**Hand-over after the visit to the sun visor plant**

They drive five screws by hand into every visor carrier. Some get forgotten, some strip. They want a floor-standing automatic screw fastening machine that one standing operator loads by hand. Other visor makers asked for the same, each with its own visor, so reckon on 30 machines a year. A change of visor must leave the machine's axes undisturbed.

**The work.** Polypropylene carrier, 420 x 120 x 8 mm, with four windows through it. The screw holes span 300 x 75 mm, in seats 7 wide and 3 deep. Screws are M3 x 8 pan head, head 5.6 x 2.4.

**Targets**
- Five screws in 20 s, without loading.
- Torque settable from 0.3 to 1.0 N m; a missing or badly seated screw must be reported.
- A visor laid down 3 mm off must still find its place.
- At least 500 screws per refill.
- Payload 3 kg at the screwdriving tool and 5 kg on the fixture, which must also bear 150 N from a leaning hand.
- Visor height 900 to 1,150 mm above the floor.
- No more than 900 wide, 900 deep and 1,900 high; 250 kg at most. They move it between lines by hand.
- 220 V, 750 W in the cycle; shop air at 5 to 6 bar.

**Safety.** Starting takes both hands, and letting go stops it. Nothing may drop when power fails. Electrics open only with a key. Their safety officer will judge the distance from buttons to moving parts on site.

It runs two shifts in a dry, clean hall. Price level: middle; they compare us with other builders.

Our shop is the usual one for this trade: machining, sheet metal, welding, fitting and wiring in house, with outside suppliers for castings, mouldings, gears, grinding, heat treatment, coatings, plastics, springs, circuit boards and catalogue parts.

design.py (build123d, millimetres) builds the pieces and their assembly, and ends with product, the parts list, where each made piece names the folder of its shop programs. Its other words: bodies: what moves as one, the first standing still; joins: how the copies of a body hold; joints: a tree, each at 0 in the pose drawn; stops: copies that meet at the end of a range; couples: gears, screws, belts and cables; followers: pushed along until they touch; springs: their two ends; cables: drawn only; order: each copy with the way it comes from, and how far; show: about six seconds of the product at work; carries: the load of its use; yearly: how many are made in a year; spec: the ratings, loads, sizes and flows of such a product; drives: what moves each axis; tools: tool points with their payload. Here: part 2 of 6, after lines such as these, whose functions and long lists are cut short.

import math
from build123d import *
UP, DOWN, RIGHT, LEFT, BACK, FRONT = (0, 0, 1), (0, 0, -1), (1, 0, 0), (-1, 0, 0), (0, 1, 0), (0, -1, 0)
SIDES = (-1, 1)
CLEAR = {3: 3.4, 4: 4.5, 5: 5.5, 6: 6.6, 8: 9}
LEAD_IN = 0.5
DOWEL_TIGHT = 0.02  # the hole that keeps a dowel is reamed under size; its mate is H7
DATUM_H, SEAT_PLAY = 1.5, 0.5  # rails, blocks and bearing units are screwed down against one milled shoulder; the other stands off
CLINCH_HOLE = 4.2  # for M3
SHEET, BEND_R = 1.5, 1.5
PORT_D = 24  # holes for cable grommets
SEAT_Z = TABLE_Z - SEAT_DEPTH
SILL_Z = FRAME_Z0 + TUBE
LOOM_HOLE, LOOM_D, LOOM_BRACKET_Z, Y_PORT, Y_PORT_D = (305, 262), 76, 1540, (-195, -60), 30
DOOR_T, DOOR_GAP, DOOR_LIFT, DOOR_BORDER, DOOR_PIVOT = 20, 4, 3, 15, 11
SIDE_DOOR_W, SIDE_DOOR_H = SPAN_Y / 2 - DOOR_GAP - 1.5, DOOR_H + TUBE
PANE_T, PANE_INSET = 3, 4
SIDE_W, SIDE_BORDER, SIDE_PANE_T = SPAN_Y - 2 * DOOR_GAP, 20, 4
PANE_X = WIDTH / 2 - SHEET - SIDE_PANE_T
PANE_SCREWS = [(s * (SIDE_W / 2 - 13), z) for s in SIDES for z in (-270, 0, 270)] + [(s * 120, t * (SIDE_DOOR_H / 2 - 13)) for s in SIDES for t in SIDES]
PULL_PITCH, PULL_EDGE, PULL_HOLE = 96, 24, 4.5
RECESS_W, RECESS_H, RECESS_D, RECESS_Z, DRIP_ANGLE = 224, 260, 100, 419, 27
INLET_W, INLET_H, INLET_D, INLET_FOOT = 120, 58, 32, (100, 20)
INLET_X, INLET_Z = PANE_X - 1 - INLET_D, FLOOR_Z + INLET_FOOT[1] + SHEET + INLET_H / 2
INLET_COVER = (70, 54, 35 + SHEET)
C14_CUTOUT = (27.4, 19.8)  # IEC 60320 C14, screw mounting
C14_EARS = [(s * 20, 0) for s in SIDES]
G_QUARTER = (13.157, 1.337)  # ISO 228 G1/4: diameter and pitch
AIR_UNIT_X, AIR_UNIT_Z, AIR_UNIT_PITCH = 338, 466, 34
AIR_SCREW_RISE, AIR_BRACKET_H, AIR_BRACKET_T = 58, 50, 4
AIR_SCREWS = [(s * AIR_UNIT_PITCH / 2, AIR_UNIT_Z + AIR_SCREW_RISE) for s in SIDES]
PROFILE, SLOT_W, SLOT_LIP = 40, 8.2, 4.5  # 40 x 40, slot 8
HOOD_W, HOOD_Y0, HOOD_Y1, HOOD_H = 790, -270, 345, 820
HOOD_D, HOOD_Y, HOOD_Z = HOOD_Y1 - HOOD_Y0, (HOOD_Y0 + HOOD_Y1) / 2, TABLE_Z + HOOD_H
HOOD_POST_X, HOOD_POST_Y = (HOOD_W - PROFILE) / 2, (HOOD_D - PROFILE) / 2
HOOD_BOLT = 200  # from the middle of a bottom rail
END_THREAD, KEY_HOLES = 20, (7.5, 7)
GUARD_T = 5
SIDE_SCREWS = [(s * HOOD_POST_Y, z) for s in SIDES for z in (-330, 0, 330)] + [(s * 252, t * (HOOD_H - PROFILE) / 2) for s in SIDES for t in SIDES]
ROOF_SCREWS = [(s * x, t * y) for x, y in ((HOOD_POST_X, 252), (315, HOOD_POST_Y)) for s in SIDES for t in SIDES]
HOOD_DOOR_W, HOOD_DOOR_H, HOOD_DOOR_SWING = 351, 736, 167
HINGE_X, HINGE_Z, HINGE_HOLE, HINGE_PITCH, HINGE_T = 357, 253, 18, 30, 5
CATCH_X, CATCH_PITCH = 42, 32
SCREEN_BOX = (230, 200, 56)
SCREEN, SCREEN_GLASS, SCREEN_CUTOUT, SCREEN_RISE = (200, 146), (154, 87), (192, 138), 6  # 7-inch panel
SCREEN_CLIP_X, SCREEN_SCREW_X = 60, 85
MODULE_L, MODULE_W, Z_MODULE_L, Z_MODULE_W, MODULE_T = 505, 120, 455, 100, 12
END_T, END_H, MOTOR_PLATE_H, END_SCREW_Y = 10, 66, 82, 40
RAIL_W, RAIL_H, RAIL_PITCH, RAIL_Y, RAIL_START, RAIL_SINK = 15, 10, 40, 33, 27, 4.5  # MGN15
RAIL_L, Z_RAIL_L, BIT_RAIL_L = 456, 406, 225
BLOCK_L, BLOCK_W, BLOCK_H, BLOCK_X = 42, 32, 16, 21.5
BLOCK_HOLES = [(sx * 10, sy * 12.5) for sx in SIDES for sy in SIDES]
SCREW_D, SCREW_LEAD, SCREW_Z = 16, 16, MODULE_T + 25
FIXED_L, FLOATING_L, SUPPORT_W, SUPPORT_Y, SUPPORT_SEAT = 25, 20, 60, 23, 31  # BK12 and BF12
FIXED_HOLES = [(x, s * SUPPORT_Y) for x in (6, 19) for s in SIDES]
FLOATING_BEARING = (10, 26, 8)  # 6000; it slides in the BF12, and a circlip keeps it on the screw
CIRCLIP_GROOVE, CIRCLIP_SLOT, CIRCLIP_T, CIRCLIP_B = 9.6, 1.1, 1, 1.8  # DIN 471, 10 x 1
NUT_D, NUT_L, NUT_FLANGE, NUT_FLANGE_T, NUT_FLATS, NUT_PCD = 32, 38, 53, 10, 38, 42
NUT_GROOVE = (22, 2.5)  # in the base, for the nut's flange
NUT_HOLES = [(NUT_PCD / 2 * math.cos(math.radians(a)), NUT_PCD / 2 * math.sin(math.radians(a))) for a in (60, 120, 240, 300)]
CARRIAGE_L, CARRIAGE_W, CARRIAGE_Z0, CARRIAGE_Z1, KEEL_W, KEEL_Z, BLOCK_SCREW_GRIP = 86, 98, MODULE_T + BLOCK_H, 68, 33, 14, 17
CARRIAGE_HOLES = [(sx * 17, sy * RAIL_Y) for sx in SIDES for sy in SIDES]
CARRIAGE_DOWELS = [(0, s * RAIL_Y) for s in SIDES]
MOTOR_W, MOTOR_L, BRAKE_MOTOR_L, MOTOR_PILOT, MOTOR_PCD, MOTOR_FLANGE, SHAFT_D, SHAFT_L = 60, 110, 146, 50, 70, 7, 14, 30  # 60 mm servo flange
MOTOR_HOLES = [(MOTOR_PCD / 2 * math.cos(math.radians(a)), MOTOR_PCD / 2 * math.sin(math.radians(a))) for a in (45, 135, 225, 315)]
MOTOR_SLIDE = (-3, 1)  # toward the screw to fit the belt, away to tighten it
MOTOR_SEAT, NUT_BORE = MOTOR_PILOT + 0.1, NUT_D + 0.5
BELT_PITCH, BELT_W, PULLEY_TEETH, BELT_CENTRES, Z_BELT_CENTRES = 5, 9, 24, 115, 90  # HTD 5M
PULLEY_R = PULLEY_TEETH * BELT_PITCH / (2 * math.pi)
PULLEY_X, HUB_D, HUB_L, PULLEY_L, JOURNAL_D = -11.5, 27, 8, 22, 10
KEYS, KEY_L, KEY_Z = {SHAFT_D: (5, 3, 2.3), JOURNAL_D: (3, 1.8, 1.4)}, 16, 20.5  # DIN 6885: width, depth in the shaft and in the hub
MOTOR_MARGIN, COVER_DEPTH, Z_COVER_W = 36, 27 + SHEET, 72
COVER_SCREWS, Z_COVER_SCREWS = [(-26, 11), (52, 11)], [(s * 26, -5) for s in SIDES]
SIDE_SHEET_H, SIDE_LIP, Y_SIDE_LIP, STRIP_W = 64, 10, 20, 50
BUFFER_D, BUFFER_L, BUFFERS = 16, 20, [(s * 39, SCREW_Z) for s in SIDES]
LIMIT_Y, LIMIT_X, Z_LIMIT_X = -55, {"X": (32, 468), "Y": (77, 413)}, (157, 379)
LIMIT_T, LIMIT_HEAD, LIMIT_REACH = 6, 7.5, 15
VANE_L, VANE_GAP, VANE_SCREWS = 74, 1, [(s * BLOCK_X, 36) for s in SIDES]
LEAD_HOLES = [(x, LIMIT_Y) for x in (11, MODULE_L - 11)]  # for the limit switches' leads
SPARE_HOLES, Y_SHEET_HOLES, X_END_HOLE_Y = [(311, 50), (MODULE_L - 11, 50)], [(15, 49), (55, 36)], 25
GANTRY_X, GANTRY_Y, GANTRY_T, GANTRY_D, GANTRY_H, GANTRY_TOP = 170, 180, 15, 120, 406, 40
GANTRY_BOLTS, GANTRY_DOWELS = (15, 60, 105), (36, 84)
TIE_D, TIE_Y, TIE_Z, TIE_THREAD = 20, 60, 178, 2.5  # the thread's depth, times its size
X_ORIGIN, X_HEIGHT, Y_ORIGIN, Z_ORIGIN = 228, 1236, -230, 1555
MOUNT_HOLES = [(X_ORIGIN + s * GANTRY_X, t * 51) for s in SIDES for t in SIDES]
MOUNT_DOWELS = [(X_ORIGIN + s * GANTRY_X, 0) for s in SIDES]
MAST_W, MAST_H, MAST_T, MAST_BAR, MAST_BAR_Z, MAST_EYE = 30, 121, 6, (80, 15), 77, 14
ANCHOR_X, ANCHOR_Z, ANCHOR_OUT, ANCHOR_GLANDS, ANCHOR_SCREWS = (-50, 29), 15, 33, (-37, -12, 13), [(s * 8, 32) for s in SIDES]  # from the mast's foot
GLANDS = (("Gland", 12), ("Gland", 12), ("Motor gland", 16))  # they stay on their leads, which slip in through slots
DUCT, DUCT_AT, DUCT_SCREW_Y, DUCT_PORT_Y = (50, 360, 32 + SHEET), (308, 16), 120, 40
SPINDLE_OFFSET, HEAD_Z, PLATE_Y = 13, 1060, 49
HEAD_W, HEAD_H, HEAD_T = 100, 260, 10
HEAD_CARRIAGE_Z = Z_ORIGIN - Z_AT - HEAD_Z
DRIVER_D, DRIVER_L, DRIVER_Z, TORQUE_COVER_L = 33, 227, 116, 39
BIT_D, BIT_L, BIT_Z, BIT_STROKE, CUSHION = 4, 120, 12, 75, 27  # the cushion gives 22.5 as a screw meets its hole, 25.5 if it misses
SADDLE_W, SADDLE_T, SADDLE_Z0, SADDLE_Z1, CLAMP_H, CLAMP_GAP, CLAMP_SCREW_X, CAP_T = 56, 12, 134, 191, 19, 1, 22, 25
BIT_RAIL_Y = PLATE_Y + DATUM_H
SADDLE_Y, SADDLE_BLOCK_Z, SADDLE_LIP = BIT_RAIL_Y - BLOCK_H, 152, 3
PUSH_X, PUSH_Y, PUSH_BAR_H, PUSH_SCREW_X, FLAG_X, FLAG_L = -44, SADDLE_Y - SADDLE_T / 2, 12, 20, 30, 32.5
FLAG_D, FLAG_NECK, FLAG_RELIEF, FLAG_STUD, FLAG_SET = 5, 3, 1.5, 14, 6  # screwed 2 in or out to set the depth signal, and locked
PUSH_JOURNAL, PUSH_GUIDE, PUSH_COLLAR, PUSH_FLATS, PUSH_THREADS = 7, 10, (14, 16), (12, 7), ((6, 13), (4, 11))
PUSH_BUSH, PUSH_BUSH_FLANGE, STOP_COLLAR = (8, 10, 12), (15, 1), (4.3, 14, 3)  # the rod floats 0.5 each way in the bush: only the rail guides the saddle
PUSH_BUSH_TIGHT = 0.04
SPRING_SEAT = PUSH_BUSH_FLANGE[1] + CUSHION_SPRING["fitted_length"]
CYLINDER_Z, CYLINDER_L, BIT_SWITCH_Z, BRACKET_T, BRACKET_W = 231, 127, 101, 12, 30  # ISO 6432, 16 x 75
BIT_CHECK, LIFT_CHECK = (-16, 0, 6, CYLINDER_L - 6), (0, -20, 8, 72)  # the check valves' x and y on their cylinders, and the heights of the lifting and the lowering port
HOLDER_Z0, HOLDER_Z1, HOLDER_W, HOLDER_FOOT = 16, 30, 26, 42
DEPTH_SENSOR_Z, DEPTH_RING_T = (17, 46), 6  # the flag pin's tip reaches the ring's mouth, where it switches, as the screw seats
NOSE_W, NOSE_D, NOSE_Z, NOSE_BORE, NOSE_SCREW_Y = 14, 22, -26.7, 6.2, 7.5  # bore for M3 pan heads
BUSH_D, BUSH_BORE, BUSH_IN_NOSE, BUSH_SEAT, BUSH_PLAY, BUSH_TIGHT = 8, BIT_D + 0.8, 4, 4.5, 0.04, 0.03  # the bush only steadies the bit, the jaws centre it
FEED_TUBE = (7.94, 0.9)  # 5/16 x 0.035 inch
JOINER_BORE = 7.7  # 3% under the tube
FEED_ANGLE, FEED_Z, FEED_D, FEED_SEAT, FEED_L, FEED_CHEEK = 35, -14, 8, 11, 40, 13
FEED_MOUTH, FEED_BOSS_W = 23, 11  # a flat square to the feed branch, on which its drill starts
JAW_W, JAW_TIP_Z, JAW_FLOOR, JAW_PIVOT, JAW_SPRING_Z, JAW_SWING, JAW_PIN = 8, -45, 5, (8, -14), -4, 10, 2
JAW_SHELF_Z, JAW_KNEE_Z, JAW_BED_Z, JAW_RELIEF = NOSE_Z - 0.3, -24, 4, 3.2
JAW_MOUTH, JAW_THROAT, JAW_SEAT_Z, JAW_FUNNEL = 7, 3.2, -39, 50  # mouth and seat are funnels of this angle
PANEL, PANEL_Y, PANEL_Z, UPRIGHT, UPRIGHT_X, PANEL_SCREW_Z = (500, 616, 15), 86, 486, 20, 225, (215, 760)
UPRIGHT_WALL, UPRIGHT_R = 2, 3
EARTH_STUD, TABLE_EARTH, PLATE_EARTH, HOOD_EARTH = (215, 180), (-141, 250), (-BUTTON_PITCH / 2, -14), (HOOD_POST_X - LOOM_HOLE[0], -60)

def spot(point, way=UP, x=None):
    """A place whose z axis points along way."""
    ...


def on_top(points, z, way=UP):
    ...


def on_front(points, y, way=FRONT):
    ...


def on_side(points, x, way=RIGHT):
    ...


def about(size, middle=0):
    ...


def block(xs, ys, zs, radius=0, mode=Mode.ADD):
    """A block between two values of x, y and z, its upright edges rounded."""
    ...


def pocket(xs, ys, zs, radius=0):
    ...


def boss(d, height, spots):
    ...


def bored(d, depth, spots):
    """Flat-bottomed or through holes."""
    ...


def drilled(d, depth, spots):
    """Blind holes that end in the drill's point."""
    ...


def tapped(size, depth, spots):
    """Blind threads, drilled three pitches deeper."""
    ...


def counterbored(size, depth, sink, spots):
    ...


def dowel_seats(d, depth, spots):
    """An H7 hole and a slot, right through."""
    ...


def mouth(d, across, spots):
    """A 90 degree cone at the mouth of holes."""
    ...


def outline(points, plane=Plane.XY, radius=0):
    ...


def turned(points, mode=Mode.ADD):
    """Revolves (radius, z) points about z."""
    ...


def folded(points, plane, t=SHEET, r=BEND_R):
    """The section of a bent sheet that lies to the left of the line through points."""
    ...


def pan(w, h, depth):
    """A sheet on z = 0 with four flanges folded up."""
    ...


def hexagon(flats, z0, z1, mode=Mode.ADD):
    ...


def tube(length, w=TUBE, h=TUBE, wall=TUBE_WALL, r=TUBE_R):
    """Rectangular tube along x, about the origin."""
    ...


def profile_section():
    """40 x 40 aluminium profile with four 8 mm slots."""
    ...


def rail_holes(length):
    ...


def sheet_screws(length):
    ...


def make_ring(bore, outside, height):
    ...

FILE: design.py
def make_side_pane():
    middle = SILL_Z + DOOR_LIFT + SIDE_DOOR_H / 2
    with BuildPart() as pane:
        block(about(SIDE_W - 2 * PANE_INSET), about(SIDE_DOOR_H - 2 * PANE_INSET), (0, SIDE_PANE_T), 3)
        pocket(about(RECESS_W), about(RECESS_H, RECESS_Z - middle), (0, SIDE_PANE_T), 6.5)
        pocket(about(INLET_W), about(INLET_H, INLET_Z - middle), (0, SIDE_PANE_T), 6.5)
        bored(CLEAR[5], SIDE_PANE_T, on_top(PANE_SCREWS, SIDE_PANE_T))  # wide, so that it can grow when warm
    return pane.part


def make_recess_back():
    with BuildPart() as back:
        block(about(RECESS_W + 2 * GUARD_T), about(RECESS_H + 2 * GUARD_T), (0, GUARD_T))
        bored(CLEAR[8], GUARD_T, on_top([(y, z - RECESS_Z) for y, z in AIR_SCREWS], GUARD_T))
        bored(12, GUARD_T, on_top([(-80, AIR_UNIT_Z - RECESS_Z)], GUARD_T))  # the air tube's way
    return back.part


def make_recess_side():
    with BuildPart() as side:
        block(about(RECESS_H + 2 * GUARD_T), (0, RECESS_D), (0, GUARD_T))
    return side.part


def make_recess_shelf():
    with BuildPart() as shelf:
        block(about(RECESS_W), (0, RECESS_D), (0, GUARD_T))
    return shelf.part


def make_air_bracket():
    face, back = PANE_X - RECESS_D - GUARD_T, PANEL_Y + UPRIGHT + AIR_BRACKET_T
    line = [(face, -28), (face, back), (UPRIGHT_X - 2, back)]
    with BuildPart() as bracket:  # carries the air unit from the right upright
        extrude(folded(line, Plane.XY.offset(AIR_UNIT_Z + AIR_SCREW_RISE), AIR_BRACKET_T, AIR_BRACKET_T), amount=AIR_BRACKET_H / 2, both=True)
        bored(5, AIR_BRACKET_T, on_side(AIR_SCREWS, face))
    return bracket.part


def make_inlet_foot():
    length, size = INLET_FOOT
    with BuildPart() as foot:
        tube(length, size, size, UPRIGHT_WALL, UPRIGHT_R)
    return foot.part


def make_inlet_box():
    with BuildPart() as box:  # its back lies on z = 0
        pan(INLET_W + 2 * SHEET, INLET_H + 2 * SHEET, INLET_D)
        pocket(about(C14_CUTOUT[0]), about(C14_CUTOUT[1]), (0, SHEET), 3.5)
        bored(CLEAR[3], SHEET, on_top(C14_EARS, SHEET))
    return box.part


def make_inlet_cover():
    with BuildPart() as cover:  # shuts in the inlet's terminals
        pan(*INLET_COVER)
        bored(PORT_D, SHEET, [Pos(0, 0, SHEET)])
        bored(CLEAR[3], SHEET, on_top(C14_EARS, SHEET))
    return cover.part


def make_mains_inlet():
    with BuildPart() as inlet:  # its flange lies on z = 0
        block(about(50), about(22), (0, 3), 6)
        block(about(C14_CUTOUT[0] - 0.4), about(C14_CUTOUT[1] - 0.4), (-20, 0), 3.5)
        pocket(about(24), about(16), (-13, 3), 3)
        for x, y in ((-7, -2), (7, -2), (0, 2)):
            block(about(2, x), about(4, y), (-13, 0))
        bored(CLEAR[3], 3, on_top(C14_EARS, 3))
    return inlet.part


def air_ports():
    return [spot((0, s * 21, 0), (0, s, 0)) for s in SIDES]


def make_air_unit():
    wall = PANE_X - RECESS_D - AIR_UNIT_X
    with BuildPart() as unit:  # filter regulator, size 20; its G1/4 ports lie along y
        block(about(42), about(42), about(36), 5)
        turned([(0, 18), (18, 18), (18, 26), (15, 28), (14, 46), (0, 46)])  # knob
        turned([(0, -18), (20, -18), (20, -36), (18, -38), (18, -84), (12, -96), (5, -98), (5, -108), (3, -108), (3, -116), (0, -116)])  # bowl and drain
        block((wall, -10), about(50), (18, 20))  # bracket
        block((wall, wall + 2), about(50), (18, 66))
        bored(CLEAR[5], 2, on_side([(s * AIR_UNIT_PITCH / 2, AIR_SCREW_RISE) for s in SIDES], wall + 2))
        boss(14, 10, on_side([(0, -8)], 21))
        bored(10, 8, on_side([(0, -8)], 31))
        bored(G_QUARTER[0], 10, air_ports())
        bored(8, 42, air_ports())
    return unit.part


def make_air_fitting():
    with BuildPart() as fitting:  # its hexagon seats on z = 0
        r = G_QUARTER[0] / 2
        turned([(0, -7), (r - 0.8, -7), (r, -6.2), (r, 0), (6.9, 0), (6.9, 18.5), (5, 18.5), (5, 19.6), (6, 19.6), (6, 21), (0, 21)])
        hexagon(16, 0, 5.5)
        bored(8.2, 18.5, [Pos(0, 0, 21)])
        Hole(3)
    return fitting.part


def make_air_gauge():
    with BuildPart() as gauge:
        turned([(0, -7), (5, -7), (5, 0), (17, 0), (20, 3), (20, 15), (21.5, 15), (21.5, 22), (19, 22), (19, 19), (0, 19)])
        block((-3, 15), about(1.5), (19, 20))
    return gauge.part


# ---------------------------------------------------------------- hood


def hood_rail(length, bolts=False):
    with BuildPart() as rail:  # along z
        extrude(profile_section(), amount=length / 2, both=True)
        bored(8, END_THREAD, [spot((0, 0, s * length / 2), (0, 0, s)) for s in SIDES])
        if bolts:
            bored(CLEAR[8], PROFILE, on_front([(0, s * HOOD_BOLT) for s in SIDES], PROFILE / 2, BACK))
    return rail.part


def make_hood_post():
    ends = [(0, s * (HOOD_H - PROFILE) / 2) for s in SIDES]
    with BuildPart() as post:
        extrude(profile_section(), amount=HOOD_H / 2, both=True)
        bored(KEY_HOLES[0], PROFILE, on_front(ends, -PROFILE / 2))  # the key reaches the rails' end screws through these
        bored(KEY_HOLES[1], PROFILE, on_side(ends, PROFILE / 2))
    return post.part


def make_hood_cross_rail():
    return hood_rail(HOOD_W - 2 * PROFILE)


def make_hood_side_rail():
    return hood_rail(HOOD_D - 2 * PROFILE)


def make_hood_rear_sill():
    return hood_rail(HOOD_W - 2 * PROFILE, bolts=True)


def make_hood_side_sill():
    return hood_rail(HOOD_D - 2 * PROFILE, bolts=True)


def make_hood_side():
    with BuildPart() as side:
        block(about(HOOD_D), about(HOOD_H - 2), (0, GUARD_T), 2)
        bored(6.5, GUARD_T, on_top(SIDE_SCREWS, GUARD_T))
    return side.part


def make_roof():
    with BuildPart() as roof:
        block(about(HOOD_W), about(HOOD_D), (0, GUARD_T), 2)
        bored(6.5, GUARD_T, on_top(ROOF_SCREWS, GUARD_T))
    return roof.part


def make_hood_door():
    with BuildPart() as door:  # x from the hinges' axis
        block((HINGE_X - 1.5 - HOOD_DOOR_W, HINGE_X - 1.5), about(HOOD_DOOR_H), (0, GUARD_T), 2)
        bored(CLEAR[5], GUARD_T, on_top([(HINGE_HOLE, s * HINGE_Z + t * HINGE_PITCH / 2) for s in SIDES for t in SIDES], GUARD_T))
        bored(PULL_HOLE, GUARD_T, on_top([(HINGE_X - PULL_EDGE, 0)], GUARD_T))
    return door.part


def hinge_leaf(side, knuckles):
    """The pin runs along y at z = HINGE_T + 1; the leaves lie on z = 0."""
    axis = HINGE_T + 1
    block((side * 6, side * 27), about(48), (0, HINGE_T), 2)
    for y0, y1 in knuckles:
        block((0, side * 8), (y0, y1), (1, HINGE_T))
        boss(11, y1 - y0, on_front([(0, axis)], y1))
    bored(CLEAR[5], HINGE_T, on_top([(side * HINGE_HOLE, s * HINGE_PITCH / 2) for s in SIDES], HINGE_T))


def make_hinge_fixed_leaf():
    with BuildPart() as leaf:
        hinge_leaf(-1, [(-24, -12), (12, 24)])
        boss(5, 24, on_front([(0, HINGE_T + 1)], 12))
    return leaf.part


def make_hinge_door_leaf():
    with BuildPart() as leaf:
        hinge_leaf(1, [(-11.9, 11.9)])
        bored(5.1, 24, on_front([(0, HINGE_T + 1)], -12))
    return leaf.part


def make_door_catch(reach=PROFILE / 2 - GUARD_T - 1):
    with BuildPart() as catch:  # screwed on z = 0; its magnet faces +y
        block(about(46), (-8, 8), (0, 2), 2)
        block(about(20), (-8, reach), (0, 16))
        block(about(46), (8, reach), (0, 16))
        bored(CLEAR[5], 2, on_top([(s * CATCH_PITCH / 2, 0) for s in SIDES], 2))
    return catch.part


def make_striker():
    with BuildPart() as striker:
        block(about(30), about(14), (0, 1), 2)
    return striker.part


def make_screen_box():
    w, h, depth = SCREEN_BOX
    with BuildPart() as box:  # its face lies on z = 0; the post is at -x, the top rail at +y
        pan(w, h, depth)
        pocket(about(SCREEN_CUTOUT[0]), about(SCREEN_CUTOUT[1], SCREEN_RISE), (0, SHEET), 1)
        bored(CLEAR[5], SHEET, on_front([(s * SCREEN_SCREW_X, PROFILE / 2) for s in SIDES], h / 2, BACK) + on_side([(-60, PROFILE / 2)], -w / 2, LEFT))
        bored(CLEAR[3], SHEET, on_front([(s * SCREEN_SCREW_X, depth - 11) for s in SIDES], -h / 2))
    return box.part


def make_screen_back():
    w, h, depth = SCREEN_BOX
    with BuildPart() as back:
        extrude(folded([(h / 2 - 2, depth), (SHEET - h / 2, depth), (SHEET - h / 2, depth - 18)], Plane.YZ), amount=w / 2 - 2, both=True)
        bored(CLINCH_HOLE, SHEET, on_front([(s * SCREEN_SCREW_X, depth - 11) for s in SIDES], SHEET - h / 2))
        bored(PORT_D, SHEET, on_top([(-85, -50)], depth))
    return back.part


def make_screen():
    with BuildPart() as screen:  # the bezel lies under z = 0
        block(about(SCREEN[0]), about(SCREEN[1]), (-6, 0), 4)
        block(about(SCREEN_CUTOUT[0] - 1), about(SCREEN_CUTOUT[1] - 1), (0, 30), 2)
        pocket(about(SCREEN_GLASS[0]), about(SCREEN_GLASS[1]), (-6, -3))
        for sx in SIDES:
            for sy in SIDES:
                pocket(about(8, sx * SCREEN_CLIP_X), about(9, sy * (SCREEN_CUTOUT[1] - 1) / 2), (10, 14))
    return screen.part


def make_screen_glass():
    with BuildPart() as glass:
        block(about(SCREEN_GLASS[0]), about(SCREEN_GLASS[1]), (-5, -3))
    return glass.part


def make_screen_clip():
    with BuildPart() as clip:  # its tongue hooks into the screen's side; its screw bears on the panel
        block(about(12), (0, 9), (8, 16))
        block(about(8), (-4, 0), (10, 14))
        boss(4, 22, [Pos(0, 5, SHEET)])
    return clip.part


def loom_screws():
    return [(HOOD_POST_X - LOOM_HOLE[0], z) for z in (-16, -40)]


def make_loom_bracket():
    post = HOOD_Y1 - PROFILE - LOOM_HOLE[1]
    with BuildPart() as bracket:  # carries the head's cables
        extrude(folded([(post, -70), (post, 0), (-50, 0)], Plane.YZ.offset(HOOD_POST_X - LOOM_HOLE[0] - 17)), amount=34)
        block((-47, 49), about(100), (-SHEET, 0), 6)
        block((40, 60), (-50, 30), (-SHEET, 0))
        Hole(LOOM_D / 2)
        bored(CLEAR[5], SHEET, on_front(loom_screws(), post, BACK))
        bored(CLEAR[4], SHEET, on_front([HOOD_EARTH], post, BACK))
    return bracket.part


def make_duct():
    with BuildPart() as duct:  # its top lies on z = 0
        pan(*DUCT)
        bored(CLEAR[4], SHEET, on_top([(0, s * DUCT_SCREW_Y) for s in SIDES], SHEET))
        bored(PORT_D, SHEET, on_top([(0, DUCT_PORT_Y)], SHEET))
    return duct.part


# ---------------------------------------------------------------- gantry and linear modules


def make_gantry_post():
    with BuildPart() as post:
        extrude(outline([(0, 0), (GANTRY_D, 0), (GANTRY_D, GANTRY_H - GANTRY_D + GANTRY_TOP), (GANTRY_TOP, GANTRY_H), (0, GANTRY_H)], Plane.YZ), amount=GANTRY_T / 2, both=True)
        tapped(8, 20, on_top([(0, y) for y in GANTRY_BOLTS], 0, DOWN))
        drilled(5, 12, on_top([(0, y) for y in GANTRY_DOWELS], 0, DOWN))  # H7
        tapped(6, 18, on_front([(0, X_HEIGHT - SEAT_Z + y) for y in {y for _, y in MOUNT_HOLES}], 0))
        drilled(5 - DOWEL_TIGHT, 12, on_front([(0, X_HEIGHT - SEAT_Z - MOUNT_DOWELS[0][1])], 0))
        bored(CLEAR[8], GANTRY_T, on_side([(TIE_Y, TIE_Z)], GANTRY_T / 2))
    return post.part


def tie_rod(d, length, size):
    with BuildPart() as rod:
        Cylinder(d / 2, length)
        tapped(size, TIE_THREAD * size, [spot((0, 0, s * length / 2), (0, 0, s)) for s in SIDES])
    return rod.part


def make_tie_bar():
    return tie_rod(TIE_D, 2 * GANTRY_X - GANTRY_T, 8)


def module_base(length, width, rail):
    block((0, length), about(width), (0, MODULE_T))
    edge, raised = RAIL_Y - RAIL_W / 2, (MODULE_T, MODULE_T + DATUM_H)
    for s, cheek in zip(SIDES, (SUPPORT_W / 2 + SEAT_PLAY, SUPPORT_W / 2)):  # shoulders for the rails and the bearing units, milled in one set-up with their seats
        block((40, length - 40), (s * (edge - 3), s * edge), raised)
        for xs in ((0, 16), (length - 16, length)):
            block(xs, (s * cheek, s * (cheek + 4)), raised)
    bored(3, MODULE_T, on_top([(RAIL_START + rail / 2 + x, s * RAIL_Y) for x in rail_holes(rail) for s in SIDES], MODULE_T))
    pocket((FIXED_L + 8, length - FLOATING_L - 1), about(NUT_GROOVE[0]), (MODULE_T - NUT_GROOVE[1], MODULE_T), 3.5)
    bored(6, MODULE_T, on_top(FIXED_HOLES + [(length - FLOATING_L / 2, s * SUPPORT_Y) for s in SIDES], MODULE_T))
    ends = [(s * END_SCREW_Y, MODULE_T / 2) for s in SIDES]
    tapped(5, 14, on_side(ends, 0, LEFT) + on_side(ends, length))
    tapped(3, 8, on_front(sheet_screws(length), -width / 2) + on_front(sheet_screws(length), width / 2, BACK))


def make_module_base():
    with BuildPart() as base:
        module_base(MODULE_L, MODULE_W, RAIL_L)
        counterbored(6, MODULE_T, 6.5, on_top(MOUNT_HOLES, MODULE_T))
        dowel_seats(5, MODULE_T, on_top(MOUNT_DOWELS, MODULE_T))
        bored(3, MODULE_T, on_top([(x, LIMIT_Y) for x in {*LIMIT_X["X"], *LIMIT_X["Y"]}], MODULE_T))
        bored(CLEAR[5], MODULE_T, on_top(LEAD_HOLES + SPARE_HOLES, MODULE_T))
    return base.part


def z_base_points(points):
    """Where points of the X carriage lie on the Z base."""
    return [(Z_ORIGIN - X_HEIGHT + y, x) for x, y in points]


def make_z_base():
    with BuildPart() as base:
        module_base(Z_MODULE_L, Z_MODULE_W, Z_RAIL_L)
        counterbored(5, MODULE_T, 6, on_top(z_base_points(CARRIAGE_HOLES), MODULE_T))
        dowel_seats(4, MODULE_T, on_top(z_base_points(CARRIAGE_DOWELS), MODULE_T))
        tapped(3, 8, on_front([(x, MODULE_T / 2) for x in Z_LIMIT_X], -Z_MODULE_W / 2))
    return base.part


def end_holes(outside):
    """An end plate lies from x = 0 to END_T; outside is LEFT or RIGHT."""
    counterbored(5, END_T, 5.5, on_side([(s * END_SCREW_Y, MODULE_T / 2) for s in SIDES], END_T * (outside == RIGHT), outside))
    bored(5, END_T, on_side(BUFFERS, END_T))


def strip_holes(y=STRIP_W / 3, height=MOTOR_PLATE_H):
    tapped(3, 8, on_top([(END_T / 2, s * y) for s in SIDES], height))


def motor_holes(y, z, cover_screws):
    away = Vector(y, z - SCREW_Z).normalized()
    with BuildSketch(Plane.YZ, mode=Mode.PRIVATE) as slots:
        for width, points in ((MOTOR_SEAT, [(0, 0)]), (CLEAR[5], MOTOR_HOLES)):
            with Locations(*[Vector(y + a, z + b) + away * sum(MOTOR_SLIDE) / 2 for a, b in points]):
                SlotCenterToCenter(MOTOR_SLIDE[1] - MOTOR_SLIDE[0], width, rotation=0 if y else 90)
    extrude(slots.sketch, amount=END_T, mode=Mode.SUBTRACT)
    bored(28, END_T, on_side([(0, SCREW_Z)], END_T))
    bored(4, END_T, on_side(cover_screws, END_T))


def make_motor_plate():
    with BuildPart() as plate:
        block((0, END_T), (-MODULE_W / 2 - 4, BELT_CENTRES + MOTOR_MARGIN), (0, MOTOR_PLATE_H))
        end_holes(LEFT)
        motor_holes(BELT_CENTRES, SCREW_Z, COVER_SCREWS)
        strip_holes()
    return plate.part


def make_z_motor_plate():
    rear = SCREW_Z - Z_BELT_CENTRES - MOTOR_MARGIN
    with BuildPart() as plate:
        block((0, END_T), about(Z_MODULE_W), (rear, END_H))
        end_holes(LEFT)
        motor_holes(0, SCREW_Z - Z_BELT_CENTRES, Z_COVER_SCREWS)
        tapped(4, 7.5, on_top([(END_T / 2, y) for y in (-9, 9, ANCHOR_GLANDS[0])], rear, DOWN))  # mast and earth
        tapped(3, 9, on_front([(END_T / 2, z) for z in (-62, -32)], -Z_MODULE_W / 2))  # valve
    return plate.part


def end_plate(width, height, top_holes=0):
    with BuildPart() as plate:
        block((0, END_T), about(width), (0, height))
        end_holes(RIGHT)
        if top_holes:
            strip_holes(top_holes, height)
    return plate.part


def make_x_end_plate():
    return end_plate(MODULE_W, END_H, X_END_HOLE_Y)


def make_y_end_plate():
    return end_plate(MODULE_W, MOTOR_PLATE_H, STRIP_W / 3)


def make_z_end_plate():
    return end_plate(Z_MODULE_W, END_H)


def block_screws():
    return [(sx * BLOCK_X + x, sy * RAIL_Y + y) for sx in SIDES for sy in SIDES for x, y in BLOCK_HOLES]


def make_carriage():
    with BuildPart() as carriage:
        block(about(CARRIAGE_L), about(CARRIAGE_W), (CARRIAGE_Z0, CARRIAGE_Z1))
        block(about(CARRIAGE_L), (-KEEL_W / 2, RAIL_Y - BLOCK_W / 2), (KEEL_Z, CARRIAGE_Z0))  # one flank is the guide blocks' datum
        seat = CARRIAGE_Z0 + BLOCK_SCREW_GRIP
        for s in SIDES:  # the outer screw heads lie in rebates
            pocket(about(CARRIAGE_L), (s * 41, s * CARRIAGE_W / 2), (seat, CARRIAGE_Z1))
        counterbored(3, CARRIAGE_Z1 - CARRIAGE_Z0, CARRIAGE_Z1 - seat, on_top(block_screws(), CARRIAGE_Z1))
        bored(NUT_BORE, CARRIAGE_L, on_side([(0, SCREW_Z)], CARRIAGE_L / 2))
        tapped(4, 12, on_side([(y, SCREW_Z + z) for y, z in NUT_HOLES], CARRIAGE_L / 2))
        tapped(5, 13, on_top(CARRIAGE_HOLES, CARRIAGE_Z1))
        drilled(4 - DOWEL_TIGHT, 8, on_top(CARRIAGE_DOWELS, CARRIAGE_Z1))
        tapped(3, 8, on_front(VANE_SCREWS, -CARRIAGE_W / 2))
    return carriage.part


def side_sheet(length, height, lip, holes=()):
    """Its inside lies on y = 0; the lip points to +y."""
    with BuildPart() as sheet:
        extrude(folded([(lip - SHEET, height), (-SHEET, height), (-SHEET, 0.5)], Plane.YZ), amount=length / 2 - 0.5, both=True)
        bored(CLEAR[3], SHEET, on_front([(x - length / 2, z) for x, z in (*sheet_screws(length), *holes)], -SHEET))
    return sheet.part


def make_x_side_sheet():
    return side_sheet(MODULE_L, SIDE_SHEET_H, SIDE_LIP)


def make_y_side_sheet():
    return side_sheet(MODULE_L, MOTOR_PLATE_H, Y_SIDE_LIP, Y_SHEET_HOLES)


def z_side_sheet(switches):
    with BuildPart() as sheet:
        block((0.5, Z_MODULE_L - 0.5), (-SHEET, 0), (0.5, SIDE_SHEET_H))
        bored(CLEAR[3], SHEET, on_front(sheet_screws(Z_MODULE_L), -SHEET))
        if switches:
            bored(CLEAR[3], SHEET, on_front([(x, MODULE_T / 2) for x in Z_LIMIT_X], -SHEET))
            bored(12, SHEET, on_front([(x, MODULE_T / 2 + LIMIT_REACH) for x in Z_LIMIT_X], -SHEET))
    return sheet.part


def make_z_left_sheet():
    return z_side_sheet(True)


def make_z_right_sheet():
    return z_side_sheet(False)


def strip_screws():
    return [(x, s * STRIP_W / 3) for x in (-END_T / 2, MODULE_L + END_T / 2) for s in SIDES]


def make_top_strip():
    with BuildPart() as strip:
        block((-END_T, MODULE_L + END_T), about(STRIP_W), (0, SHEET), 2)
        bored(CLEAR[3], SHEET, on_top(strip_screws(), SHEET))
    return strip.part


def cover_span(narrow):
    """A belt cover's edges across the module and above its underside."""
    if narrow:
        return about(Z_COVER_W), (SCREW_Z - Z_BELT_CENTRES - MOTOR_MARGIN, END_H)
    return (-MODULE_W / 2 - 4, BELT_CENTRES + MOTOR_MARGIN), (0.5, MOTOR_PLATE_H)


def belt_cover(narrow, screws):
    (y0, y1), (z0, z1) = cover_span(narrow)
    with BuildPart() as cover:
        pan(y1 - y0, z1 - z0, COVER_DEPTH)
        bored(CLEAR[4], SHEET, on_top([(y - (y0 + y1) / 2, z - (z0 + z1) / 2) for y, z in screws], SHEET))
    return cover.part


def make_belt_cover():
    return belt_cover(False, COVER_SCREWS)


def make_z_belt_cover():
    return belt_cover(True, Z_COVER_SCREWS)


def make_mast():
    with BuildPart() as mast:
        with BuildSketch():
            Rectangle(MAST_W, MAST_H - MAST_W / 2, align=(Align.CENTER, Align.MIN))
            with Locations((0, MAST_H - MAST_W / 2)):
                Circle(MAST_W / 2)
                Circle(MAST_EYE / 2, mode=Mode.SUBTRACT)
            with Locations((0, MAST_BAR_Z)):
                SlotOverall(*MAST_BAR)
                with GridLocations(20, 0, 4, 1):
                    Circle(2.75, mode=Mode.SUBTRACT)
        extrude(amount=MAST_T)
        bored(CLEAR[4], MAST_T, on_top([(s * 9, END_T / 2) for s in SIDES], MAST_T))
        bored(4, MAST_T, on_top(ANCHOR_SCREWS, MAST_T))
    return mast.part


def make_cable_anchor():
    with BuildPart() as anchor:  # the mast's back lies on y = 0; it takes the pull of the Z motor's cables
        extrude(folded([(0, ANCHOR_Z + 24), (0, ANCHOR_Z), (ANCHOR_OUT + 14, ANCHOR_Z)], Plane.YZ.offset(ANCHOR_X[0])), amount=ANCHOR_X[1] - ANCHOR_X[0])
        bored(CLEAR[4], SHEET, on_front(ANCHOR_SCREWS, 0))
        for x, (_, size) in zip(ANCHOR_GLANDS, GLANDS):
            bored(size + 0.3, SHEET, on_top([(x, ANCHOR_OUT)], ANCHOR_Z + SHEET))
            pocket(about(size - 6, x), (ANCHOR_OUT, 2 * ANCHOR_OUT), (ANCHOR_Z, ANCHOR_Z + SHEET))
    return anchor.part


def rail_section(play=0):
    w, waist, h = RAIL_W / 2 + play, 6.3 + play, RAIL_H
    half = [(w, -play), (w, 0.45 * h), (waist, 0.58 * h), (waist, 0.68 * h), (w, 0.8 * h), (w, h + play)]
    return outline(half + [(-y, z) for y, z in half[::-1]], Plane.YZ)


def make_rail(length):
    with BuildPart() as rail:
        extrude(rail_section(), amount=length / 2, both=True)
        holes = on_top([(x, 0) for x in rail_holes(length)], RAIL_H)
        bored(3.5, RAIL_H, holes)
        bored(6, RAIL_SINK, holes)
    return rail.part


def make_guide_block():
    with BuildPart() as guide:
        block(about(27), about(BLOCK_W), (4, BLOCK_H))
        extrude(rail_section(0.04), amount=BLOCK_L, both=True, mode=Mode.SUBTRACT)
        bored(3, 4, on_top(BLOCK_HOLES, BLOCK_H))
    return guide.part


def make_guide_wipers():
    with BuildPart() as wipers:
        for s in SIDES:
            block((s * 13.5, s * BLOCK_L / 2), about(BLOCK_W - 1), (4, BLOCK_H - 0.5))
        extrude(rail_section(0.1), amount=BLOCK_L, both=True, mode=Mode.SUBTRACT)
    return wipers.part


def make_key(d, edge):
    w = KEYS[d][0]
    with BuildPart() as key:
        with BuildSketch():
            SlotOverall(KEY_L, w)
        extrude(amount=w)
        chamfer(key.faces().sort_by(Axis.Z)[0].edges() + key.faces().sort_by(Axis.Z)[-1].edges(), edge)
    return key.part


def key_seat(d):
    """Where a key lies in a shaft along z, toward +x."""
    return spot((d / 2 - KEYS[d][1], 0, KEY_Z), RIGHT, UP)


def keyway(d):
    with BuildSketch(Plane(key_seat(d)), mode=Mode.PRIVATE) as slot:
        SlotOverall(KEY_L, KEYS[d][0])
    extrude(slot.sketch, amount=KEYS[d][0], mode=Mode.SUBTRACT)


def make_ball_screw(length):
    shoulder, end, r = -FIXED_L, 14 - length, SCREW_D / 2
    track = [p for z in range(shoulder - 8, end + 4, -SCREW_LEAD // 2) for p in ((r, z + 1.6), (r - 1.2, z), (r, z - 1.6))]
    seat = end - FLOATING_BEARING[2]
    groove = [(5, seat), (CIRCLIP_GROOVE / 2, seat), (CIRCLIP_GROOVE / 2, seat - CIRCLIP_SLOT), (5, seat - CIRCLIP_SLOT)]
    with BuildPart() as screw:  # along z, the driven end up; z = 0 at the motor plate's inside
        turned([(0, 33), (4.5, 33), (5, 32.5), (5, END_T), (6, END_T), (6, shoulder), (r, shoulder), *track, (r, end), (5, end), *groove, (5, end - 10.5), (4.5, end - 11), (0, end - 11)])
        keyway(JOURNAL_D)
    return screw.part

def make_ball_nut():
    with BuildPart() as nut:  # its flange seats on z = 0
        boss(NUT_FLANGE, NUT_FLANGE_T, [Pos()])
        Box(NUT_FLATS, NUT_FLANGE, 2 * NUT_FLANGE_T, mode=Mode.INTERSECT)
        boss(NUT_D, NUT_L - NUT_FLANGE_T, [spot((0, 0, 0), DOWN)])
        chamfer(nut.edges().sort_by(Axis.Z)[0], 0.8)
        bored(CLEAR[4], NUT_FLANGE_T, on_top(NUT_HOLES, NUT_FLANGE_T))
        Hole(SCREW_D / 2 + 0.2)
    return nut.part


def support_housing(length, bore, holes):
    """BK12 or BF12, from x = 0, standing on z = 0."""
    axis = SCREW_Z - MODULE_T
    with BuildPart() as housing:
        block((0, length), about(SUPPORT_W), (0, 32.5))
        block((0, length), about(34), (32.5, 43))
        bored(bore, length, on_side([(0, axis)], length))
        bored(CLEAR[6], 32.5, on_top(holes, 32.5))
        bored(10.8, 32.5 - SUPPORT_SEAT, on_top(holes, 32.5))
    return housing.part


def make_fixed_support():
    return support_housing(FIXED_L, 28, FIXED_HOLES)


def make_floating_support():
    return support_housing(FLOATING_L, 26, [(FLOATING_L / 2, s * SUPPORT_Y) for s in SIDES])


def make_bearing_outer(bore, outside, width, rows):
    with BuildPart() as ring:  # outer rings with their balls and seals
        boss(outside, width, [Pos()])
        Hole((bore + outside) / 4 - 1.45)
        for k in range(rows + 1):
            with Locations((0, 0, k * width / rows)):
                Cylinder(outside / 2 - 2, 1, mode=Mode.SUBTRACT)
    return ring.part


def make_bearing_inner(bore, outside, width):
    return make_ring(bore, (bore + outside) / 2 - 3, width)


def make_lock_nut():
    with BuildPart() as nut:
        block(about(19), about(19), (0, 8), 4)
        Hole(6)
    return nut.part


def make_servo(length):
    with BuildPart() as motor:  # the flange's face lies on z = 0; the sockets face +x
        block(about(MOTOR_W), about(MOTOR_W), (-length, 0), 3)
        for x, y in MOTOR_HOLES:  # room for the screws
            pocket((0.8 * x, 1.4 * x), (0.8 * y, 1.4 * y), (-length, -MOTOR_FLANGE))
        with BuildSketch(Plane.XY.offset(24 - length)):  # seam of the encoder's cap
            Rectangle(MOTOR_W + 2, MOTOR_W + 2)
            Rectangle(MOTOR_W - 2, MOTOR_W - 2, mode=Mode.SUBTRACT)
        extrude(amount=1, mode=Mode.SUBTRACT)
        turned([(0, 0), (MOTOR_PILOT / 2, 0), (MOTOR_PILOT / 2, 3 - LEAD_IN), (MOTOR_PILOT / 2 - LEAD_IN, 3), (0, 3)])
        bored(CLEAR[5], MOTOR_FLANGE, on_top(MOTOR_HOLES, 0))
        bored(SHAFT_D + 0.1, length - 10, [Pos(0, 0, 3)])
        bored(31, 52, [Pos(0, 0, -19)])
        for z in (12, 38):  # encoder and power sockets
            block((MOTOR_W / 2, MOTOR_W / 2 + 6), about(16), about(14, z - length))
    return motor.part


def make_servo_rotor():
    with BuildPart() as rotor:
        r = SHAFT_D / 2
        turned([(0, -94), (r, -94), (r, -70), (15, -70), (15, -20), (r, -20), (r, SHAFT_L - LEAD_IN), (r - LEAD_IN, SHAFT_L), (0, SHAFT_L)])
        keyway(SHAFT_D)
    return rotor.part


def make_pulley(bore):
    tip = PULLEY_R - 0.57
    with BuildPart() as pulley:  # the hub's end lies on z = 0
        with BuildSketch(Plane.XY.offset(HUB_L)):
            Circle(tip)
            with PolarLocations(tip, PULLEY_TEETH, start_angle=180 / PULLEY_TEETH):
                SlotOverall(4.4, 3.3, mode=Mode.SUBTRACT)
        extrude(amount=PULLEY_L - HUB_L)
        boss(HUB_D, HUB_L, [Pos()])
        boss(42, 1.5, [Pos(0, 0, HUB_L), Pos(0, 0, PULLEY_L - 1.5)])
        Hole(bore / 2)
        pocket((0, bore / 2 + KEYS[bore][2]), about(KEYS[bore][0]), (0, PULLEY_L))
        bored(4, HUB_D / 2, [Rot(0, 0, a) * spot((HUB_D / 2, 0, HUB_L / 2), RIGHT) for a in (0, 90)])
    return pulley.part


def make_belt(centres):
    teeth = round(2 * centres / BELT_PITCH) + PULLEY_TEETH
    runs = [Pos((k + 0.5) * BELT_PITCH, s * (PULLEY_R - 1)) for k in range((teeth - PULLEY_TEETH) // 2) for s in SIDES]
    wraps = [Pos(x, 0) * Rot(0, 0, start + (k + 0.5) * 360 / PULLEY_TEETH) * Pos(PULLEY_R - 1, 0) for x, start in ((0, 90), (centres, -90)) for k in range(PULLEY_TEETH // 2)]
    with BuildPart() as belt:
        with BuildSketch():
            with Locations((centres / 2, 0)):
                SlotCenterToCenter(centres, 2 * (PULLEY_R + 1.2))
                SlotCenterToCenter(centres, 2 * (PULLEY_R - 0.55), mode=Mode.SUBTRACT)
            with Locations(*runs, *wraps):
                Circle(1.45)
        extrude(amount=BELT_W / 2, both=True)
    return belt.part


def make_limit_vane():
    side, low = -CARRIAGE_W / 2, MODULE_T + LIMIT_HEAD + VANE_GAP
    with BuildPart() as vane:  # passes over the limit switches
        extrude(folded([(LIMIT_Y - 3.5, low), (side, low), (side, 42)], Plane.YZ), amount=VANE_L / 2, both=True)
        bored(CLEAR[3], SHEET, on_front(VANE_SCREWS, side - SHEET))
    return vane.part


def make_limit_switch():
    with BuildPart() as switch:  # its screw is at the origin; it senses above its raised head
        block((-6, LIMIT_REACH + 4), about(8), (0, LIMIT_T), 1)
        boss(7.5, LIMIT_HEAD, [Pos(LIMIT_REACH, 0, 0)])
        Hole(1.6)
    return switch.part


# ---------------------------------------------------------------- head

BIT_RAIL_Z = HEAD_H - BIT_RAIL_L / 2
BRACKET_SCREWS = [(PUSH_X + s * 8, CYLINDER_Z - BRACKET_T / 2) for s in SIDES]
HOLDER_SCREWS = [(s * 15, (HOLDER_Z0 + HOLDER_Z1) / 2) for s in SIDES]
BRACKET_DOWELS, HOLDER_DOWELS = [(PUSH_X, CYLINDER_Z - BRACKET_T / 2)], [(s * 7, (HOLDER_Z0 + HOLDER_Z1) / 2) for s in SIDES]
DEPTH_SENSOR_SCREWS = [(FLAG_X, DEPTH_SENSOR_Z[0] + 6), (FLAG_X, DEPTH_SENSOR_Z[1] - 6)]
FEED_LINE = Pos(0, 0, FEED_Z) * Rot(0, FEED_ANGLE, 0)
SCREW_SENSOR_PLACE = FEED_LINE * Pos(0, 0, FEED_SEAT + FEED_L + 8)


def head_points(points):
    """Where points of the Z carriage lie on the head plate."""
    return [(y - SPINDLE_OFFSET, HEAD_CARRIAGE_Z - x) for x, y in points]


def make_head_plate():
    with BuildPart() as plate:
        block(about(HEAD_W, -SPINDLE_OFFSET), (PLATE_Y, PLATE_Y + HEAD_T), (0, HEAD_H))
        counterbored(5, HEAD_T, 5, on_front(head_points(CARRIAGE_HOLES), PLATE_Y))
        dowel_seats(4, HEAD_T, on_front(head_points(CARRIAGE_DOWELS), PLATE_Y))
        dowel_seats(4, HEAD_T, on_front(HOLDER_DOWELS, PLATE_Y))
        bored(4, HEAD_T, on_front(BRACKET_DOWELS, PLATE_Y))  # H7
        with BuildSketch(Plane.XZ.offset(-BIT_RAIL_Y)):  # the rail's seat, milled in one set-up with the dowel holes
            with Locations((SEAT_PLAY / 2, HOLDER_Z1 + 1)):
                RectangleRounded(RAIL_W + SEAT_PLAY, HEAD_H, 3.5, align=(Align.CENTER, Align.MIN))
        extrude(amount=DATUM_H, mode=Mode.SUBTRACT)
        bored(3, HEAD_T, on_front([(0, BIT_RAIL_Z + z) for z in rail_holes(BIT_RAIL_L)], PLATE_Y))
        counterbored(4, HEAD_T, 4.5, on_front(BRACKET_SCREWS + HOLDER_SCREWS, PLATE_Y + HEAD_T, BACK))
        counterbored(3, HEAD_T, 4.5, on_front(DEPTH_SENSOR_SCREWS, PLATE_Y + HEAD_T, BACK))
    return plate.part


def clamp_screws():
    return [(s * CLAMP_SCREW_X, SADDLE_Z1 - CLAMP_H / 2) for s in SIDES]


def saddle_screws():
    return [(y, SADDLE_BLOCK_Z + x) for x, y in BLOCK_HOLES]


def make_saddle():
    with BuildPart() as saddle:
        block(about(SADDLE_W), (SADDLE_Y - SADDLE_T, SADDLE_Y + SADDLE_LIP), (SADDLE_Z0, SADDLE_Z1))
        pocket((-BLOCK_W / 2, BLOCK_W / 2 + SEAT_PLAY), (SADDLE_Y, SADDLE_Y + SADDLE_LIP), (SADDLE_Z0, SADDLE_Z1))  # the guide block's seat
        block(about(SADDLE_W), (CLAMP_GAP / 2, SADDLE_Y), (SADDLE_Z1 - CLAMP_H, SADDLE_Z1))
        bored(DRIVER_D, CLAMP_H, [Pos(0, 0, SADDLE_Z1)])
        tapped(4, 12, on_front(clamp_screws(), CLAMP_GAP / 2))
        counterbored(3, SADDLE_T, 3.5, on_front(saddle_screws(), SADDLE_Y - SADDLE_T))
        tapped(4, 11, on_top([(s * PUSH_SCREW_X, PUSH_Y) for s in SIDES], SADDLE_Z0, DOWN))
    return saddle.part


def make_clamp_cap():
    with BuildPart() as cap:
        block(about(SADDLE_W), (-CAP_T, -CLAMP_GAP / 2), (SADDLE_Z1 - CLAMP_H, SADDLE_Z1))
        bored(DRIVER_D, CLAMP_H, [Pos(0, 0, SADDLE_Z1)])
        counterbored(4, CAP_T, 5, on_front(clamp_screws(), -CAP_T))
    return cap.part


def make_push_bar():
    z0, (x0, x1), (y0, y1), end = SADDLE_Z0 - PUSH_BAR_H, about(22, PUSH_X), about(16, PUSH_Y), FLAG_X + 6
    with BuildPart() as bar:
        extrude(outline([(x0, y0), (end, y0), (end, SADDLE_Y), (x1 + 12, SADDLE_Y), (x1, y1), (x0, y1)], Plane.XY.offset(z0)), amount=PUSH_BAR_H)
        bored(PUSH_BUSH[1], PUSH_BAR_H, on_top([(PUSH_X, PUSH_Y)], SADDLE_Z0))  # H7
        mouth(PUSH_BUSH[1], PUSH_BUSH[1] + 2 * LEAD_IN, on_top([(PUSH_X, PUSH_Y)], SADDLE_Z0))
        counterbored(4, PUSH_BAR_H, 4.5, on_top([(s * PUSH_SCREW_X, PUSH_Y) for s in SIDES], z0, DOWN))
        bored(4, PUSH_BAR_H, on_top([(FLAG_X, PUSH_Y)], SADDLE_Z0))
    return bar.part


def make_push_bush():
    (bore, outside, length), (flange, t) = PUSH_BUSH, PUSH_BUSH_FLANGE
    with BuildPart() as bush:  # sold over size, for an H7 seat; its flange lies on z = 0
        boss(flange, t, [Pos()])
        boss(outside + PUSH_BUSH_TIGHT, length, [Pos(0, 0, t - length)])
        Hole(bore / 2)
    return bush.part


def make_push_rod():
    (collar, high), (flats, flat_h), r = PUSH_COLLAR, PUSH_FLATS, PUSH_JOURNAL / 2
    stop, top = PUSH_BUSH_FLANGE[1] + CUSHION, SPRING_SEAT + high
    with BuildPart() as rod:  # z = 0 at the push bar's top
        turned([(0, -PUSH_BAR_H), (r - 0.3, -PUSH_BAR_H), (r, 0.3 - PUSH_BAR_H), (r, stop), (PUSH_GUIDE / 2, stop), (PUSH_GUIDE / 2, SPRING_SEAT), (collar / 2, SPRING_SEAT), (collar / 2, top), (0, top)])
        for s in SIDES:  # for a spanner
            pocket((s * flats / 2, s * collar), about(collar), (top - flat_h, top))
        tapped(*PUSH_THREADS[0], [Pos(0, 0, top)])
        tapped(*PUSH_THREADS[1], [spot((0, 0, -PUSH_BAR_H), DOWN)])
    return rod.part


def make_flag_pin():
    with BuildPart() as pin:  # its M4 end stands on z = 0
        turned([(0, -FLAG_L), (FLAG_D / 2, -FLAG_L), (FLAG_D / 2, 0), (FLAG_NECK / 2, 0), (FLAG_NECK / 2, FLAG_RELIEF), (2, FLAG_RELIEF), (2, FLAG_STUD - LEAD_IN), (2 - LEAD_IN, FLAG_STUD), (0, FLAG_STUD)])
    return pin.part


def make_cylinder_bracket():
    with BuildPart() as bracket:
        block(about(BRACKET_W, PUSH_X), (PUSH_Y - BRACKET_W / 2, PLATE_Y), (CYLINDER_Z - BRACKET_T, CYLINDER_Z))
        bored(16.2, BRACKET_T, on_top([(PUSH_X, PUSH_Y)], CYLINDER_Z))
        tapped(4, 8, on_front(BRACKET_SCREWS, PLATE_Y, BACK))
        drilled(4 - DOWEL_TIGHT, 8, on_front(BRACKET_DOWELS, PLATE_Y, BACK))
    return bracket.part


def check_valve(x, y, low, high):
    """Pilot-operated, with a hand release, on a cylinder's lifting port; a branch at the lowering port feeds its pilot."""
    boss(8.6, 25, [Pos(x, y, low - 5.2)])
    boss(5, 9, on_front([(x, low + 8)], y))
    boss(7, 14, [Pos(x, y, high - 14)])
    bored(4, 6, [Pos(x, y, low + 19.8), spot((x, y, high - 14), DOWN)])


def pilot_line(x, y, low, high):
    """The ends of the tube from the branch to the check valve."""
    return [(x, y, high - 9), (x, y, low + 15)]


def make_bit_cylinder():
    top = CYLINDER_L
    with BuildPart() as body:  # the nose points down from z = 0; the ports face -x
        turned([(0, -17), (7.2, -17), (8, -16.2), (8, 0), (10, 0), (10, 12), (8.7, 12), (8.7, top - 12), (10, top - 12), (10, top), (0, top)])
        block(about(12), about(16), (top, top + 8))
        boss(16, 12, on_side([(0, top + 8)], -6))
        bored(6, 12, on_side([(0, top + 8)], 6))
        boss(9, 14, on_side([(0, 6), (0, top - 6)], -8, LEFT))  # throttles with push-in ends
        check_valve(*BIT_CHECK)
        bored(4, 8, on_side([(0, 6), (0, top - 6)], -22, LEFT))
        bored(16, top - 24, [Pos(0, 0, top - 12)])
        bored(6.1, 30, [Pos(0, 0, 13)])
    return body.part


def make_bit_piston():
    top = CYLINDER_L - 12
    with BuildPart() as piston:
        turned([(0, -38), (2.4, -38), (3, -37.4), (3, 12 + BIT_STROKE), (7.95, 12 + BIT_STROKE), (7.95, top), (0, top)])
    return piston.part


def make_bit_switch():
    with BuildPart() as switch:  # a reed switch on its band, which reports the piston drawn in
        boss(18.6, 6, [Pos(0, 0, BIT_SWITCH_Z - 3)])
        block(about(5), (8, 14), about(20, BIT_SWITCH_Z))
        bored(17.4, CYLINDER_L, [Pos(0, 0, CYLINDER_L)])
    return switch.part


def make_screwdriver():
    r, top = DRIVER_D / 2, DRIVER_L
    seams = [p for z in (122, 188) for p in ((r, z), (r - 0.6, z), (r - 0.6, z + 1.2), (r, z + 1.2))]
    with BuildPart() as body:  # z = 0 at the torque cover's tip
        turned([(0, TORQUE_COVER_L), (r, TORQUE_COVER_L), *seams, (r + 1, 192), (r + 1, top - 14), (11, top), (7, top), (7, top + 6), (9, top + 6), (9, top + 16), (5, top + 30), (0, top + 30)])
        bored(12.1, 14, [spot((0, 0, TORQUE_COVER_L), DOWN)])
    return body.part


def make_torque_cover():
    with BuildPart() as cover:
        turned([(6.05, 0), (10.5, 0), (13, 14), (12.5, 14), (12.5, 15), (13, 15), (15, TORQUE_COVER_L - 6), (DRIVER_D / 2, TORQUE_COVER_L), (9, TORQUE_COVER_L), (9, 20), (6.05, 20)])
    return cover.part


def make_driver_spindle():
    with BuildPart() as spindle:  # chuck, output shaft and clutch
        turned([(0, -6), (5, -6), (6, -5), (6, 20.05), (8.5, 20.05), (8.5, TORQUE_COVER_L - 0.05), (6, TORQUE_COVER_L - 0.05), (6, 52), (0, 52)])
        seat = BIT_Z + BIT_L - DRIVER_Z
        bored(BIT_D, seat + 6, [Pos(0, 0, seat)])
        block((1, 3), about(4), (seat - 6, seat))
        turned([(1.5, seat - 11), (3, seat - 11), (3, seat - 9), (1.5, seat - 9)])
    return spindle.part


def make_bit():
    with BuildPart() as bit:  # PH1, 4 mm shank with a driving flat
        turned([(0, 0), (0.6, 0), (BIT_D / 2, 3), (BIT_D / 2, BIT_L - 11), (1.5, BIT_L - 11), (1.5, BIT_L - 9), (BIT_D / 2, BIT_L - 9), (BIT_D / 2, BIT_L), (0, BIT_L)])
        pocket((1, 3), about(4), (BIT_L - 6, BIT_L))
        with Locations((0, 0, 2)):
            with GridLocations(3, 3, 2, 2):
                Box(2.2, 2.2, 4, mode=Mode.SUBTRACT)
    return bit.part


def make_nose_holder():
    half = [(HOLDER_W / 2, -NOSE_D / 2 - 5), (HOLDER_W / 2, 18), (HOLDER_FOOT / 2, 30), (HOLDER_FOOT / 2, PLATE_Y)]
    with BuildPart() as holder:
        extrude(outline(half + [(-x, y) for x, y in half[::-1]], Plane.XY.offset(HOLDER_Z0)), amount=HOLDER_Z1 - HOLDER_Z0)
        fillet(holder.edges().filter_by(Axis.Z).group_by(Axis.Y)[1], 10)
        fillet(holder.edges().filter_by(Axis.Z).group_by(Axis.Y)[0], 4)
        bored(BUSH_D, HOLDER_Z1 - HOLDER_Z0, [Pos(0, 0, HOLDER_Z1)])  # H7
        mouth(BUSH_D, BUSH_D + 0.6, [Pos(0, 0, HOLDER_Z1)])
        bored(CLEAR[3], HOLDER_Z1 - HOLDER_Z0, on_top([(0, s * NOSE_SCREW_Y) for s in SIDES], HOLDER_Z1))
        tapped(4, 9, on_front(HOLDER_SCREWS, PLATE_Y, BACK))
        drilled(4 - DOWEL_TIGHT, 8, on_front(HOLDER_DOWELS, PLATE_Y, BACK))
    return holder.part


def make_bit_bush():
    spigot, seat, length = (BUSH_D - BUSH_PLAY) / 2, (BUSH_D + BUSH_TIGHT) / 2, HOLDER_Z1 - HOLDER_Z0
    with BuildPart() as bush:  # tight in the holder; its spigot centres the nose
        turned([(0, -BUSH_IN_NOSE), (BUSH_D / 2 - 0.3, -BUSH_IN_NOSE), (spigot, LEAD_IN - BUSH_IN_NOSE), (spigot, 0), (seat, LEAD_IN), (seat, length), (0, length)])
        Hole(BUSH_BORE / 2)
    return bush.part


def make_nose():
    feed_mouth = FEED_LINE * Pos(0, 0, FEED_MOUTH)
    with BuildPart() as nose:
        block((-NOSE_W / 2, FEED_CHEEK), about(NOSE_D), (NOSE_Z, HOLDER_Z0))
        with Locations(feed_mouth):  # half of the flat stands out of the cheek, half is sunk into it
            Box(FEED_BOSS_W, NOSE_D, FEED_MOUTH - FEED_SEAT, align=(Align.CENTER, Align.CENTER, Align.MAX))
            Box(FEED_BOSS_W, NOSE_D, FEED_L, align=(Align.CENTER, Align.CENTER, Align.MIN), mode=Mode.SUBTRACT)
        for s in SIDES:  # beds of the jaws
            with BuildSketch(Plane.XZ.offset(s * JAW_FLOOR)):
                with Locations((0, NOSE_Z)):
                    RectangleRounded(JAW_W + 0.3, 2 * (JAW_BED_Z - NOSE_Z), 3.5)
            extrude(amount=s * NOSE_D, mode=Mode.SUBTRACT)
            bored(3.5, 1, on_front([(0, JAW_SPRING_Z)], s * JAW_FLOOR, (0, s, 0)))
        bored(NOSE_BORE, HOLDER_Z0 - NOSE_Z, [Pos(0, 0, HOLDER_Z0)])
        bored(BUSH_D, BUSH_SEAT, [Pos(0, 0, HOLDER_Z0)])
        tapped(3, 7, on_top([(0, s * NOSE_SCREW_Y) for s in SIDES], HOLDER_Z0))
        bored(JAW_PIN, NOSE_W / 2 + FEED_CHEEK, on_side([(s * JAW_PIVOT[0], JAW_PIVOT[1]) for s in SIDES], FEED_CHEEK))
        bored(NOSE_BORE, FEED_MOUTH, [feed_mouth])
        bored(FEED_D, FEED_MOUTH - FEED_SEAT, [feed_mouth])
    return nose.part


def make_feed_tube():
    d, wall = FEED_TUBE
    return make_ring(d - 2 * wall, d, FEED_L)


def make_hose_joiner():
    with BuildPart() as joiner:  # a sleeve with a spring band on each half
        Cylinder(6, 22)
        boss(13.5, 5, [Pos(0, 0, -8), Pos(0, 0, 3)])
        Hole(JOINER_BORE / 2)
        bored(FEED_D + 0.2, 11, [Pos(0, 0, 11)])
    return joiner.part


def make_screw_sensor():
    with BuildPart() as sensor:  # round the hose; its collar clips on the joiner's end
        add(make_ring(FEED_D + 0.2, 16, 14))
        bored(12, 3, [spot((0, 0, 0), DOWN)])
    return sensor.part


def jaw_way():
    """The wall of the screw's way through the jaws, as (radius, z) from the top."""
    mouth_r, bore, throat, slope = JAW_MOUTH / 2, NOSE_BORE / 2, JAW_THROAT / 2, math.tan(math.radians(JAW_FUNNEL / 2))
    return [(mouth_r, JAW_SHELF_Z), (bore, JAW_SHELF_Z - (mouth_r - bore) / slope), (bore, JAW_SEAT_Z), (throat, JAW_SEAT_Z - (bore - throat) / slope), (throat, JAW_TIP_Z)]
